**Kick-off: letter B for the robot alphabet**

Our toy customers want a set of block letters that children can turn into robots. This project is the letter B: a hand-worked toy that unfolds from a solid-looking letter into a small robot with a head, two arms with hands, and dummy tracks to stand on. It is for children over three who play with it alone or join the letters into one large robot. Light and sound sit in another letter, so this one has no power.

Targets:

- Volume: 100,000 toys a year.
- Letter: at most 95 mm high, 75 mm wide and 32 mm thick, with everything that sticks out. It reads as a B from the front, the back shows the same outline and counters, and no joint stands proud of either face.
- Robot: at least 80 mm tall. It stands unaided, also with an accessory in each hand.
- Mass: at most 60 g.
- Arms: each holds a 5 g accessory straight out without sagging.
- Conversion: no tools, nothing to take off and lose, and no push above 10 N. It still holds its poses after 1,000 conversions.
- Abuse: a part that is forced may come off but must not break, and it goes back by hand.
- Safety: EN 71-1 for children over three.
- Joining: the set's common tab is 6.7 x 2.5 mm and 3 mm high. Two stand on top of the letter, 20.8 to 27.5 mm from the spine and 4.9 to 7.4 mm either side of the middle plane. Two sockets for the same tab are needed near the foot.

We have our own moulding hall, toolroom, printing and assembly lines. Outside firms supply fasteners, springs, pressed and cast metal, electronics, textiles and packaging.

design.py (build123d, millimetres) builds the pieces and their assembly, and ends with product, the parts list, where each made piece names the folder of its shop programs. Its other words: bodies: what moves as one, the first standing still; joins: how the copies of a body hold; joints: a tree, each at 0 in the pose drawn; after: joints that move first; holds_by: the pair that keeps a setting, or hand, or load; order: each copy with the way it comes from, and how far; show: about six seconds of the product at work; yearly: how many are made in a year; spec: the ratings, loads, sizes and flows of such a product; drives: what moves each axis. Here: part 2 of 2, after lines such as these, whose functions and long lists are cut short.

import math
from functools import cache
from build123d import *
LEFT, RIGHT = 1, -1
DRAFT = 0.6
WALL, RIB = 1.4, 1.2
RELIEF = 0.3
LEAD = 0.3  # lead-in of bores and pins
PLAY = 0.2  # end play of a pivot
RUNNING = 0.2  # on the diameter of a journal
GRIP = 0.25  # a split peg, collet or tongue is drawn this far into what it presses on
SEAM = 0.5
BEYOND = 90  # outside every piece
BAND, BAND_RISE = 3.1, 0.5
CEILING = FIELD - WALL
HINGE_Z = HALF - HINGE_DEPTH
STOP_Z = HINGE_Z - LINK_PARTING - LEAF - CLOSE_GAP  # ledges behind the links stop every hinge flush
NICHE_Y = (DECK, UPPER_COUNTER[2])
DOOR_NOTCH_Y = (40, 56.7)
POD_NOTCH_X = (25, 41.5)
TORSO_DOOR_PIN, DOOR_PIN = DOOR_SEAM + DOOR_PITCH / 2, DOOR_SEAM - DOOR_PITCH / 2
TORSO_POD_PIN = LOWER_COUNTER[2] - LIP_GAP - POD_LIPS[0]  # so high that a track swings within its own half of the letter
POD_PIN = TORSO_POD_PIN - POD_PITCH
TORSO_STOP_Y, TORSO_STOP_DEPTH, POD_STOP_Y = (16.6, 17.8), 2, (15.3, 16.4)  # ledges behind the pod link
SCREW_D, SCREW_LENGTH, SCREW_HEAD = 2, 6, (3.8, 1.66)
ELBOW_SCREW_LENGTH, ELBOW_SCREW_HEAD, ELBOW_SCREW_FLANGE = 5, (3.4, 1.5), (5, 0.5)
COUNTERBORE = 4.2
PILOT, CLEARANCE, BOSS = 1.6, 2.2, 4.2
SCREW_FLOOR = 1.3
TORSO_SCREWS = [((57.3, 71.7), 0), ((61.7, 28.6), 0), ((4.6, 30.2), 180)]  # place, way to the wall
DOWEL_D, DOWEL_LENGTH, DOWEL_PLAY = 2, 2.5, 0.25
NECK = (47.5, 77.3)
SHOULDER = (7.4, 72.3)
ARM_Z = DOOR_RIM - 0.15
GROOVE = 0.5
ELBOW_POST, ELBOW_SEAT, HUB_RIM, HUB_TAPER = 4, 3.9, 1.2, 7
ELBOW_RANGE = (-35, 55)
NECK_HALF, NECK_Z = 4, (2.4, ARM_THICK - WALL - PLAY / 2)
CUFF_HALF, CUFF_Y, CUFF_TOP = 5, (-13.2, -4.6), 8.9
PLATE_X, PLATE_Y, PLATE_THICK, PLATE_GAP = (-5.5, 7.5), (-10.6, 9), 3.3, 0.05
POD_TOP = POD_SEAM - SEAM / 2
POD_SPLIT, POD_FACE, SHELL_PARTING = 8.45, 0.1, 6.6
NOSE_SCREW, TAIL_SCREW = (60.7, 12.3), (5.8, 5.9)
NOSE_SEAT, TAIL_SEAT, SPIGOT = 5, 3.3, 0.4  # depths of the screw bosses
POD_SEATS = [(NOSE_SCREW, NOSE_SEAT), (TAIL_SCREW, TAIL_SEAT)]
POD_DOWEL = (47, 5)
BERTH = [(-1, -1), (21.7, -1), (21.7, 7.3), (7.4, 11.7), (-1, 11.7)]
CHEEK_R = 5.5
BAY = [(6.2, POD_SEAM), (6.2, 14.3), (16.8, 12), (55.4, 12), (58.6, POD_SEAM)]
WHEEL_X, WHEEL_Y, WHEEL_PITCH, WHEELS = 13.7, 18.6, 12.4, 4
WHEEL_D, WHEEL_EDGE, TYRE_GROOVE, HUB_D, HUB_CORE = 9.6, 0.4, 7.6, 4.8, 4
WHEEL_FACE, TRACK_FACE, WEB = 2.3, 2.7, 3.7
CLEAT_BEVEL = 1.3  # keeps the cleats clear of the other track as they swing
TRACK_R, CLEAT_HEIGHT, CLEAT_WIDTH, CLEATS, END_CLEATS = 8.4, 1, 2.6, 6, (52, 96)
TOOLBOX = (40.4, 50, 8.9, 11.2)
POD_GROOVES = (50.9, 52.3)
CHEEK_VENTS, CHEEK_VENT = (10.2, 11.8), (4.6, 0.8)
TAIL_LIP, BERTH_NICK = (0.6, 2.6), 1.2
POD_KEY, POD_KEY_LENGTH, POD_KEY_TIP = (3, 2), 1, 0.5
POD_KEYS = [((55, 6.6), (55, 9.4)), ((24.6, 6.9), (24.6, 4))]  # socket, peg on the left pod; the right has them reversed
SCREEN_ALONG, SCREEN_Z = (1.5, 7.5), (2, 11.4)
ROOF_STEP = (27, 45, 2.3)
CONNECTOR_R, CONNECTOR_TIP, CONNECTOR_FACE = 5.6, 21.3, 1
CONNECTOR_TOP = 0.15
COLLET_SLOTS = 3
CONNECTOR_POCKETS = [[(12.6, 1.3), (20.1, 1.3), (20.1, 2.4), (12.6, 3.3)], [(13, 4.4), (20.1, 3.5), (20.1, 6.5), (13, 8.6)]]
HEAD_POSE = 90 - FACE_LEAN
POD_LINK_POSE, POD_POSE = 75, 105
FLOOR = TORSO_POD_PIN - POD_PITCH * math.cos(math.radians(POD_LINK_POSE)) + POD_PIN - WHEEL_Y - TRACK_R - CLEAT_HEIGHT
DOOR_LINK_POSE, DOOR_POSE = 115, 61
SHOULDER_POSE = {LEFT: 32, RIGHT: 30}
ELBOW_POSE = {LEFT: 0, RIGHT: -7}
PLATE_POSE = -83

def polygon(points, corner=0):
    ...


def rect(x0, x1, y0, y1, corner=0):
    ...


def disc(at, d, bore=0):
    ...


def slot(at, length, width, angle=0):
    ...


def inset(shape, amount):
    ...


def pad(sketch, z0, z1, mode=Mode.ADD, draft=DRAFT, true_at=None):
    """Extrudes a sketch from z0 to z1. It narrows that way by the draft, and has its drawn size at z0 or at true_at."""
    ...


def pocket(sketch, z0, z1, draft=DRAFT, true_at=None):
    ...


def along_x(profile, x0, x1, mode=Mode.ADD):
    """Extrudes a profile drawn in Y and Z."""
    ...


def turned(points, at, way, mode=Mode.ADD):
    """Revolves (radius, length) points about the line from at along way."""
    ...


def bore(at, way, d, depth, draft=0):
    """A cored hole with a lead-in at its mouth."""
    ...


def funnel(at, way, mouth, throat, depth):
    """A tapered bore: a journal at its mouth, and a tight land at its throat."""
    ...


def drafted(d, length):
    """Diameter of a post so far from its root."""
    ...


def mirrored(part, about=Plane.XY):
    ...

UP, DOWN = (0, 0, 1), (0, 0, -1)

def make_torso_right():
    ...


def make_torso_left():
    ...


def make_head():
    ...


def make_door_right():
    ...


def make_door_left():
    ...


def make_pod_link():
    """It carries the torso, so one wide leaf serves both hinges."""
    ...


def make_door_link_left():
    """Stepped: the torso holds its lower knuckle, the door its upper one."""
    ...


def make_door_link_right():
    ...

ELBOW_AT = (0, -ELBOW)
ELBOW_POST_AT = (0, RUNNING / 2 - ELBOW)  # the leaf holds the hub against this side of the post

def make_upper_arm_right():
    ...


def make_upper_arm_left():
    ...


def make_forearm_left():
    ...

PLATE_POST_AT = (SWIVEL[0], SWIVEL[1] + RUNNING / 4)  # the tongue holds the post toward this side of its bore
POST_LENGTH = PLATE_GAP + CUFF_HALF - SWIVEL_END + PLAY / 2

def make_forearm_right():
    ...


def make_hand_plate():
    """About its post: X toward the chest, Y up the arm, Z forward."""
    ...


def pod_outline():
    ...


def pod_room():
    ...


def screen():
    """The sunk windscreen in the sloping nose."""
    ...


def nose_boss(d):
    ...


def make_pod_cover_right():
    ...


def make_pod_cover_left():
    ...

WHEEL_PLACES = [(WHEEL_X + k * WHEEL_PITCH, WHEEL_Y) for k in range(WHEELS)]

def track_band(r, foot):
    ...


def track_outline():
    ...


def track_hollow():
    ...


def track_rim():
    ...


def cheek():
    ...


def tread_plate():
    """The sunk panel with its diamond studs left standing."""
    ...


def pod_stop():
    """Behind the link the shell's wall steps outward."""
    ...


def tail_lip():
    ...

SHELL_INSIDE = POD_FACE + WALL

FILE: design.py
@cache
def pod_shell():
    with BuildPart() as shell:
        pad(pod_outline(), SHELL_PARTING, POD_FACE)
        chamfer(shell.faces().sort_by(Axis.Z)[0].edges(), BAND_RISE)
        pad(pod_outline(), SHELL_PARTING, POD_SPLIT)
        pad(tail_lip(), SHELL_PARTING, POD_FACE + BAND_RISE, draft=0)
        pocket(pod_room(), POD_SPLIT, SHELL_INSIDE)
        # berth of the connector, with the cheek that carries its screw
        pocket(polygon(BERTH), POD_SPLIT, TAIL_SEAT)
        pocket(polygon(BERTH) - cheek(), TAIL_SEAT, 0, true_at=POD_SPLIT)
        pocket(Pos(BERTH[1][0], 0) * polygon([(-1, -1), (BERTH_NICK + 1, -1), (-1, BERTH_NICK + 1)]), POD_FACE, TAIL_SEAT, draft=0)
        pocket(screen(), POD_SPLIT, SCREEN_Z[0], true_at=SHELL_PARTING)
        # track with its cleats, and the road wheels in their bay
        pad(inset(polygon(BAY), -RIB) & inset(pod_outline(), WALL / 2) - polygon(BERTH), SHELL_INSIDE, WEB + RIB)
        pad(track_outline(), SHELL_PARTING, TRACK_FACE)
        tip = Pos(WHEEL_Y + TRACK_R + CLEAT_HEIGHT, TRACK_FACE)
        along_x(tip * polygon([(1, -1), (1, CLEAT_BEVEL + 1), (-CLEAT_BEVEL - 1, -1)]), 0, BEYOND, Mode.SUBTRACT)
        pocket(track_band(TRACK_R - RIB, POD_TOP - 0.05), POD_SPLIT, WEB + RIB, true_at=WEB + RIB)
        pocket(polygon(BAY), POD_FACE, TRACK_FACE)
        pocket(polygon(BAY) - track_rim() + track_hollow(), POD_FACE, WEB)
        for at in WHEEL_PLACES:
            with BuildPart() as wheel:
                pad(disc(at, WHEEL_D), WEB, WHEEL_FACE, draft=5)
                fillet(wheel.faces().sort_by(Axis.Z)[0].edges(), WHEEL_EDGE)
            pocket(disc(at, TYRE_GROOVE, TYRE_GROOVE - 2 * GROOVE), WHEEL_FACE, WHEEL_FACE + RELIEF, draft=0)
            pocket(disc(at, HUB_D), WHEEL_FACE, WHEEL_FACE + 2 * RELIEF, draft=20)
            pocket(disc(at, HUB_CORE), WEB + RIB, WEB + RELIEF, draft=0)
        # the stepped wall clears the link's lip, and its ledge stops the pod flush on the link
        pad(pod_stop(), WEB + RIB, POD_SPLIT)
        pocket(rect(*POD_NOTCH_X, POD_PIN, POD_STOP_Y[0]), POD_SPLIT, WEB + RIB, true_at=WEB + RIB)
        pad(rect(POD_NOTCH_X[0] + PLAY, POD_NOTCH_X[1] - PLAY, *POD_STOP_Y), WEB + RIB, STOP_Z)
        # tread plate, toolbox, panel lines and vents
        pocket(tread_plate(), POD_FACE, POD_FACE + RELIEF, draft=0)
        pocket(rect(*TOOLBOX), POD_FACE, POD_FACE + RELIEF, draft=0)
        for x in POD_GROOVES:
            pocket(rect(x - GROOVE / 2, x + GROOVE / 2, 0, TOOLBOX[3]), POD_FACE, POD_FACE + RELIEF, draft=0)
        for y in CHEEK_VENTS:
            pocket(slot((TAIL_SCREW[0], y), *CHEEK_VENT), POD_FACE, POD_FACE + RELIEF, draft=0)
        pocket(rect(*ROOF_STEP[:2], -1, RELIEF), POD_FACE, ROOF_STEP[2], draft=0)
        # screw seats and dowel socket
        pad(nose_boss(COUNTERBORE + 2), SHELL_INSIDE, NOSE_SEAT)
        for at, seat in POD_SEATS:
            pocket(disc(at, COUNTERBORE), POD_FACE, screw_seat(seat))
            pocket(disc(at, CLEARANCE), POD_FACE, seat, draft=0)
            pocket(disc(at, BOSS), seat, seat - SPIGOT, draft=15)
        pad(disc(POD_DOWEL, BOSS), SHELL_INSIDE, POD_SPLIT)
        bore((*POD_DOWEL, POD_SPLIT), DOWN, DOWEL_D, 3 * DOWEL_D, DRAFT)
    return shell.part


def screw_seat(seat):
    return seat - SPIGOT - 1


def keyed_shell(keys):
    """In the letter each pod's pegs enter the other's sockets. They come in on an arc, so the pegs have sloping flanks and the sockets bevelled mouths."""
    half_width, half_height = (side / 2 for side in POD_KEY)
    tip = POD_FACE - POD_KEY_LENGTH
    wedge = polygon([(-half_height, POD_FACE), (half_height, POD_FACE), (POD_KEY_TIP / 2, tip), (-POD_KEY_TIP / 2, tip)])
    mouth = polygon([(-half_height - LEAD, POD_FACE), (half_height + LEAD, POD_FACE), (half_height, POD_FACE + LEAD), (-half_height, POD_FACE + LEAD)])
    with BuildPart() as shell:
        add(pod_shell())
        for (x, y), (peg_x, peg_y) in keys:
            pocket(rect(x - half_width, x + half_width, y - half_height, y + half_height), POD_FACE, SHELL_INSIDE, draft=0)
            along_x(Pos(y, 0) * mouth, x - half_width, x + half_width, Mode.SUBTRACT)
            along_x(Pos(peg_y, 0) * wedge, peg_x - half_width + LEAD, peg_x + half_width - LEAD)
    return shell.part


def make_pod_shell_right():
    return keyed_shell([pair[::-1] for pair in POD_KEYS])


def make_pod_shell_left():
    return mirrored(keyed_shell(POD_KEYS))


CONNECTOR_Z = (TAIL_SEAT + PLAY / 2, CEILING - PLAY / 2)


def connector_pockets():
    return [polygon(points) for points in CONNECTOR_POCKETS]


def connector_ring():
    """The groove and the slots that leave a collet standing round the pod's boss."""
    slots = [Pos(*TAIL_SCREW) * Rot(0, 0, 360 * k / COLLET_SLOTS) * rect(PILOT / 2, CONNECTOR_R - RIB, -RIB / 2, RIB / 2) for k in range(COLLET_SLOTS)]
    return disc(TAIL_SCREW, 2 * (CONNECTOR_R - 1), BOSS + 2 * RIB) + slots


def collet_bore():
    length = CONNECTOR_Z[1] - CONNECTOR_Z[0]
    funnel((*TAIL_SCREW, CONNECTOR_Z[1]), DOWN, BOSS + RUNNING, drafted(BOSS, length) - GRIP, length)


@cache
def make_connector_right():
    x, y = TAIL_SCREW
    (x0, y0), (x1, y1) = BERTH[2:4]
    rest = y0 + (x0 - CONNECTOR_TIP) * (y1 - y0) / (x0 - x1) - 0.15
    outline = disc(TAIL_SCREW, 2 * CONNECTOR_R) + polygon([(x - 1, CONNECTOR_TOP), (CONNECTOR_TIP, CONNECTOR_TOP), (CONNECTOR_TIP, rest), (x + 1, y + CONNECTOR_R - LEAD), (x - 2, y)])
    with BuildPart() as connector:
        pad(outline, *CONNECTOR_Z)
        pad(outline & rect(x + CHEEK_R + SEAM, BEYOND, -1, BEYOND), CONNECTOR_Z[0], CONNECTOR_FACE, draft=0)
        for socket in connector_pockets():
            pocket(socket, CONNECTOR_FACE, CONNECTOR_Z[1] - WALL)
        pocket(connector_ring(), CONNECTOR_Z[0], CONNECTOR_Z[1] - WALL)
        collet_bore()
    return connector.part


def make_connector_left():
    return mirrored(make_connector_right())


# Bought screws: the head bears at z = 0


def tapping_screw(length, head, flange=None):
    (d, height), r = head, SCREW_D / 2
    with BuildPart() as screw:
        turned([(0, -length), (0.2, -length), (r, -length + 1.6), (r, 0), (d / 2, 0), (d / 2, 0.55 * height), (d / 3, height), (0, height)], (0, 0, 0), UP)
        if flange:
            pad(disc((0, 0), flange[0]), 0, flange[1], draft=0)
        pocket(rect(-1.1, 1.1, -0.25, 0.25) + rect(-0.25, 0.25, -1.1, 1.1), height, height - 1, draft=5)  # cross recess PH0
    return screw.part


def make_screw():
    return tapping_screw(SCREW_LENGTH, SCREW_HEAD)


def make_elbow_screw():
    return tapping_screw(ELBOW_SCREW_LENGTH, ELBOW_SCREW_HEAD, ELBOW_SCREW_FLANGE)


# Places in the robot: x to its left, y to its rear


def spot(along, up, across=0.0):
    """A point of the torso, from the letter's X and Y."""
    return (across, -along, up - FLOOR)


SIDEWAYS = Plane((0, 0, 0), x_dir=(0, -1, 0), z_dir=(-1, 0, 0)).location
TORSO_PLACE = Pos(*spot(0, 0)) * SIDEWAYS


def swing(at, turn):
    return Pos(*at) * Rot(*turn) * Pos(*at).inverse()


def pod_link_frame(side):
    return TORSO_PLACE * swing((0, TORSO_POD_PIN, -side * HINGE_Z), (side * POD_LINK_POSE, 0, 0))


def pod_place(side):
    return pod_link_frame(side) * swing((0, POD_PIN, -side * HINGE_Z), (side * POD_POSE, 0, 0))


def pod_link_place(side):
    return pod_link_frame(side) * Plane((sum(POD_NOTCH_X) / 2, TORSO_POD_PIN, -side * HINGE_Z), x_dir=(0, -1, 0), z_dir=(0, 0, -side)).location


def door_link_frame(side):
    return TORSO_PLACE * swing((TORSO_DOOR_PIN, 0, -side * HINGE_Z), (0, -side * DOOR_LINK_POSE, 0))


def door_place(side):
    return door_link_frame(side) * swing((DOOR_PIN, 0, -side * HINGE_Z), (0, -side * DOOR_POSE, 0))


def door_link_place(side):
    return door_link_frame(side) * Plane((TORSO_DOOR_PIN, 0, -side * HINGE_Z), x_dir=(-1, 0, 0), z_dir=(0, 0, -side)).location


def arm_place(side):
    return door_place(side) * Pos(*SHOULDER, -side * ARM_Z) * Rot(0, 180, 0) * Rot(0, 0, SHOULDER_POSE[side])


def forearm_place(side):
    return arm_place(side) * Pos(*ELBOW_AT) * Rot(0, 0, ELBOW_POSE[side])


def pod_screw_place(side, at, seat):
    return pod_place(side) * Pos(*at, -side * screw_seat(seat)) * Rot(180 * (side == RIGHT), 0, 0)


def elbow_screw_place(side):
    return arm_place(side) * Pos(*ELBOW_POST_AT, -side * ELBOW_SEAT) * Rot(180 * (side == RIGHT), 0, 0)


PLATE_PLACE = forearm_place(RIGHT) * Pos(CUFF_HALF + PLATE_GAP, *PLATE_POST_AT) * Rot(0, 90, 0) * Rot(0, 0, PLATE_POSE)
PLATE_SCREW_PLACE = PLATE_PLACE * Pos(0, 0, -POST_LENGTH) * Rot(180, 0, 0)
POD_SCREWS = [(side, at, seat) for side in (LEFT, RIGHT) for at, seat in POD_SEATS]

if __name__ == "__main__":
    screw, elbow_screw, pod_link = make_screw(), make_elbow_screw(), make_pod_link()
    assembly = Compound(children=[
        TORSO_PLACE * make_torso_right(),  # Torso right-1
        TORSO_PLACE * make_torso_left(),  # Torso left-1
        Pos(*spot(*NECK)) * make_head(),  # Head-1
        door_link_place(LEFT) * make_door_link_left(),  # Door link left-1
        door_link_place(RIGHT) * make_door_link_right(),  # Door link right-1
        door_place(LEFT) * make_door_left(),  # Door left-1
        door_place(RIGHT) * make_door_right(),  # Door right-1
        arm_place(LEFT) * make_upper_arm_left(),  # Upper arm left-1
        arm_place(RIGHT) * make_upper_arm_right(),  # Upper arm right-1
        forearm_place(LEFT) * make_forearm_left(),  # Forearm left-1
        forearm_place(RIGHT) * make_forearm_right(),  # Forearm right-1
        PLATE_PLACE * make_hand_plate(),  # Hand plate-1
        *[pod_link_place(side) * pod_link for side in (LEFT, RIGHT)],  # Pod link
        pod_place(LEFT) * make_pod_cover_left(),  # Pod cover left-1
        pod_place(RIGHT) * make_pod_cover_right(),  # Pod cover right-1
        pod_place(LEFT) * make_pod_shell_left(),  # Pod shell left-1
        pod_place(RIGHT) * make_pod_shell_right(),  # Pod shell right-1
        pod_place(LEFT) * make_connector_left(),  # Connector left-1
        pod_place(RIGHT) * make_connector_right(),  # Connector right-1
        *[TORSO_PLACE * Pos(*at, -SCREW_FLOOR) * Rot(180, 0, 0) * screw for at, _ in TORSO_SCREWS],  # Screw
        *[pod_screw_place(*place) * screw for place in POD_SCREWS],  # Screw
        *[elbow_screw_place(side) * elbow_screw for side in (LEFT, RIGHT)],  # Elbow screw
        PLATE_SCREW_PLACE * elbow_screw,  # Elbow screw-3
    ])

WHITE, YELLOW = "#f4f1ee plastic", "#ffdf2e plastic"


def moulding(name, colour, material="ABS"):
    return {name: {"folder": name.lower().replace(" ", "_"), "material": material, "finish": colour}}


def handed(name, colour, material="ABS"):
    return moulding(f"{name} left", colour, material) | moulding(f"{name} right", colour, material)


def point(place, x=0.0, y=0.0, z=0.0):
    return [round(v, 4) for v in (place * Pos(x, y, z)).position]


def heading(place, x=0, y=0, z=0):
    return [round(v, 6) for v in (place * Pos(x, y, z)).position - place.position]


def hinge(name, on, moves, at, axis, span, pair, **more):
    """Every axis is turned by hand and stays by friction or in a click: one of the pair has a moulded spring that presses on the other."""
    return {"name": name, "type": "hinge", "on": on, "moves": moves, "at": at, "axis": axis, "range": list(span), "holds_by": list(pair), **more}


# Ranges from the closed letter; the mouldings meet at each end or a few degrees past it
HEAD_RANGE = (0, 90)
DOOR_LINK_RANGE, DOOR_RANGE = (0, 117), (0, 68)
POD_LINK_RANGE, POD_RANGE = (0, 95), (0, 105)
SHOULDER_RANGE = {LEFT: (-5, 197), RIGHT: (-1, 197)}
CONNECTOR_RANGE = (0, 180)
HANDS = {LEFT: "left", RIGHT: "right"}


def from_pose(span, pose):
    return [v - pose for v in span]


def copies(side):
    hand, number = HANDS[side], 1 + (side == RIGHT)
    names = {piece: f"{piece} {hand}-1" for piece in ("Torso", "Door link", "Door", "Upper arm", "Forearm", "Pod cover", "Pod shell", "Connector")}
    return names | {"Pod link": f"Pod link-{number}", "Elbow screw": f"Elbow screw-{number}", "Nose screw": f"Screw-{2 + 2 * number}", "Tail screw": f"Screw-{3 + 2 * number}"}


def side_bodies(side):
    hand, c = HANDS[side], copies(side)
    return {
        f"{hand} door link": [c["Door link"]], f"{hand} door": [c["Door"]],
        f"{hand} upper arm": [c["Upper arm"], c["Elbow screw"]], f"{hand} forearm": [c["Forearm"]],
        f"{hand} pod link": [c["Pod link"]], f"{hand} pod": [c["Pod cover"], c["Pod shell"], c["Nose screw"], c["Tail screw"]],
        f"{hand} connector": [c["Connector"]],
    }


def side_joins(kind, *pairs):
    return [[copies(side)[a], copies(side)[b], kind] for side in HANDS for a, b in pairs]


def side_joints(side):
    hand, c, z = HANDS[side], copies(side), -side * HINGE_Z
    middle, opening, rolling = sum(POD_NOTCH_X) / 2, [0, 0, -side], [0, -side, 0]
    plate_stowed = {"after": {"hand plate": -PLATE_POSE, "right elbow": -ELBOW_POSE[side]}} if side == RIGHT else {}
    return [
        hinge(f"{hand} door link", "torso", f"{hand} door link", point(TORSO_PLACE, TORSO_DOOR_PIN, sum(NICHE_Y) / 2, z), opening,
              from_pose(DOOR_LINK_RANGE, DOOR_LINK_POSE), (c["Door link"], c["Torso"]),
              after={"head": -HEAD_POSE, **plate_stowed.get("after", {}), f"{hand} shoulder": -SHOULDER_POSE[side], f"{hand} door": -DOOR_POSE}),
        hinge(f"{hand} door", f"{hand} door link", f"{hand} door", point(door_place(side), DOOR_PIN, sum(DOOR_NOTCH_Y) / 2, z), opening,
              from_pose(DOOR_RANGE, DOOR_POSE), (c["Door link"], c["Door"]), **plate_stowed),
        hinge(f"{hand} shoulder", f"{hand} door", f"{hand} upper arm", point(arm_place(side)), heading(arm_place(side), z=1),
              from_pose(SHOULDER_RANGE[side], SHOULDER_POSE[side]), (c["Door"], c["Upper arm"]), **plate_stowed),
        hinge(f"{hand} elbow", f"{hand} upper arm", f"{hand} forearm", point(forearm_place(side), z=-side * NECK_Z[1]), heading(arm_place(side), z=1),
              from_pose(ELBOW_RANGE, ELBOW_POSE[side]), (c["Upper arm"], c["Forearm"]), after={f"{hand} shoulder": 60}),
        hinge(f"{hand} pod link", "torso", f"{hand} pod link", point(TORSO_PLACE, middle, TORSO_POD_PIN, z), rolling,
              from_pose(POD_LINK_RANGE, POD_LINK_POSE), (c["Pod link"], c["Torso"]), after={f"{hand} pod": -POD_POSE}, lifted=True),
        hinge(f"{hand} pod", f"{hand} pod link", f"{hand} pod", point(pod_place(side), middle, POD_PIN, z), rolling,
              from_pose(POD_RANGE, POD_POSE), (c["Pod link"], c["Pod cover"]), lifted=True),
        hinge(f"{hand} connector", f"{hand} pod", f"{hand} connector", point(pod_place(side), *TAIL_SCREW, -side * POD_SPLIT), [-1, 0, 0],
              CONNECTOR_RANGE, (c["Connector"], c["Pod cover"])),
    ]


def side_order(side):
    hand, c, outward = HANDS[side], copies(side), [side, 0, 0]
    arm_inward = heading(arm_place(side), z=side)
    along_pod_link = heading(pod_link_place(side), x=1)
    plate = [{"put": ["Hand plate-1"], "from": heading(PLATE_PLACE, z=1), "travel": 12},
             {"put": ["Elbow screw-3"], "from": heading(PLATE_PLACE, z=-1), "travel": 12}] if side == RIGHT else []
    return [
        {"group": f"{hand} pod", "steps": [
            {"put": [c["Pod cover"]]},
            {"put": [c["Connector"]], "from": outward, "travel": 16},
            {"put": [c["Pod shell"]], "from": outward, "travel": 16},
            {"put": [c["Nose screw"], c["Tail screw"]], "from": outward, "travel": 16}]},
        {"put": [c["Pod link"]], "from": along_pod_link, "travel": 12},
        {"put": [f"@{hand} pod"], "from": along_pod_link, "travel": 16},
        {"put": [c["Door link"]], "from": heading(door_link_place(side), x=1), "travel": 12},
        {"put": [c["Door"]], "from": heading(door_link_place(side), x=1), "travel": 12},
        {"group": f"{hand} arm", "steps": [
            {"put": [c["Upper arm"]]},
            {"put": [c["Forearm"]], "from": arm_inward, "travel": 14},
            {"put": [c["Elbow screw"]], "from": arm_inward, "travel": 14},
            *plate]},
        {"put": [f"@{hand} arm"], "from": heading(arm_place(side), z=-side), "travel": 18},
    ]


def both(**moves):
    return {f"{hand} {name.replace('_', ' ')}": value[side] if isinstance(value, dict) else value for name, value in moves.items() for side, hand in HANDS.items()}


HANGING = {side: -angle for side, angle in SHOULDER_POSE.items()}
STRAIGHT = {side: -angle for side, angle in ELBOW_POSE.items()}
SHOW = [
    {"move": {"left shoulder": 120, "right shoulder": 55, "left elbow": 50, "right elbow": 30, **both(connector=110)}, "seconds": 1.2},
    {"move": {"left shoulder": 40, "hand plate": -PLATE_POSE, **both(elbow=STRAIGHT, connector=0)}, "seconds": 0.9},
    {"move": {"head": -HEAD_POSE, **both(shoulder=HANGING)}, "seconds": 0.9},
    {"move": both(door=-DOOR_POSE), "seconds": 0.6},
    {"move": both(door_link=-DOOR_LINK_POSE), "seconds": 0.9},
    {"move": both(pod=-POD_POSE), "seconds": 0.8},
    {"move": both(pod_link=-POD_LINK_POSE), "seconds": 0.8},
]

# The letter has no motors, cells, boards or cables: the set's light and sound are in another letter.
product = {
    "name": "Transforming letter robot B",
    "yearly": 100000,
    "pieces": {
        **handed("Torso", WHITE), **moulding("Head", YELLOW),
        **handed("Door", WHITE), **handed("Door link", WHITE, "acetal (POM)"),
        **handed("Upper arm", YELLOW), **handed("Forearm", YELLOW), **moulding("Hand plate", WHITE),
        **handed("Pod cover", WHITE), **handed("Pod shell", WHITE), **handed("Connector", YELLOW),
        **moulding("Pod link", WHITE, "acetal (POM)"),
        "Screw": {"bought": f"TAPPING {SCREW_D}x{SCREW_LENGTH}", "finish": "zinc steel"},
        "Elbow screw": {"bought": "washer-head screw for plastics, PWA 2 x 5", "material": "cold-heading steel C10C", "finish": "zinc steel",
                        "threads": [{"male": True, "d": SCREW_D, "pitch": -0.9, "from": [0, 0, 0], "to": [0, 0, -ELBOW_SCREW_LENGTH]}]},
    },
    "bodies": {"torso": ["Torso right-1", "Torso left-1", "Screw-1", "Screw-2", "Screw-3"], "head": ["Head-1"], **side_bodies(LEFT), **side_bodies(RIGHT), "hand plate": ["Hand plate-1", "Elbow screw-3"]},
    # these pivots snap together and go on turning; forced, they come apart unharmed
    "joins": side_joins("snap", ("Pod link", "Torso"), ("Pod cover", "Pod link"), ("Door link", "Torso"), ("Door", "Door link"), ("Upper arm", "Door")),
    "joints": [
        hinge("head", "torso", "head", list(spot(*NECK)), [1, 0, 0], from_pose(HEAD_RANGE, HEAD_POSE), ("Head-1", "Torso right-1")),
        *side_joints(LEFT), *side_joints(RIGHT),
        {"name": "hand plate", "type": "hinge", "on": "right forearm", "moves": "hand plate", "at": point(PLATE_PLACE), "axis": heading(PLATE_PLACE, z=1),
         "holds_by": ["Hand plate-1", "Forearm right-1"], "after": {"right shoulder": 130}},
    ],
    "order": [
        {"put": ["Torso right-1"]},
        {"put": ["Head-1"], "from": [1, 0, 0], "travel": 30},
        {"put": ["Torso left-1"], "from": [1, 0, 0], "travel": 30},
        {"put": ["Screw-1", "Screw-2", "Screw-3"], "from": [1, 0, 0], "travel": 22},
        *side_order(LEFT), *side_order(RIGHT),
    ],
    "drives": [],  # every axis is moved by hand; wheels and tracks are fixed relief
    "show": SHOW,
    "spec": {"grams": 51},
}
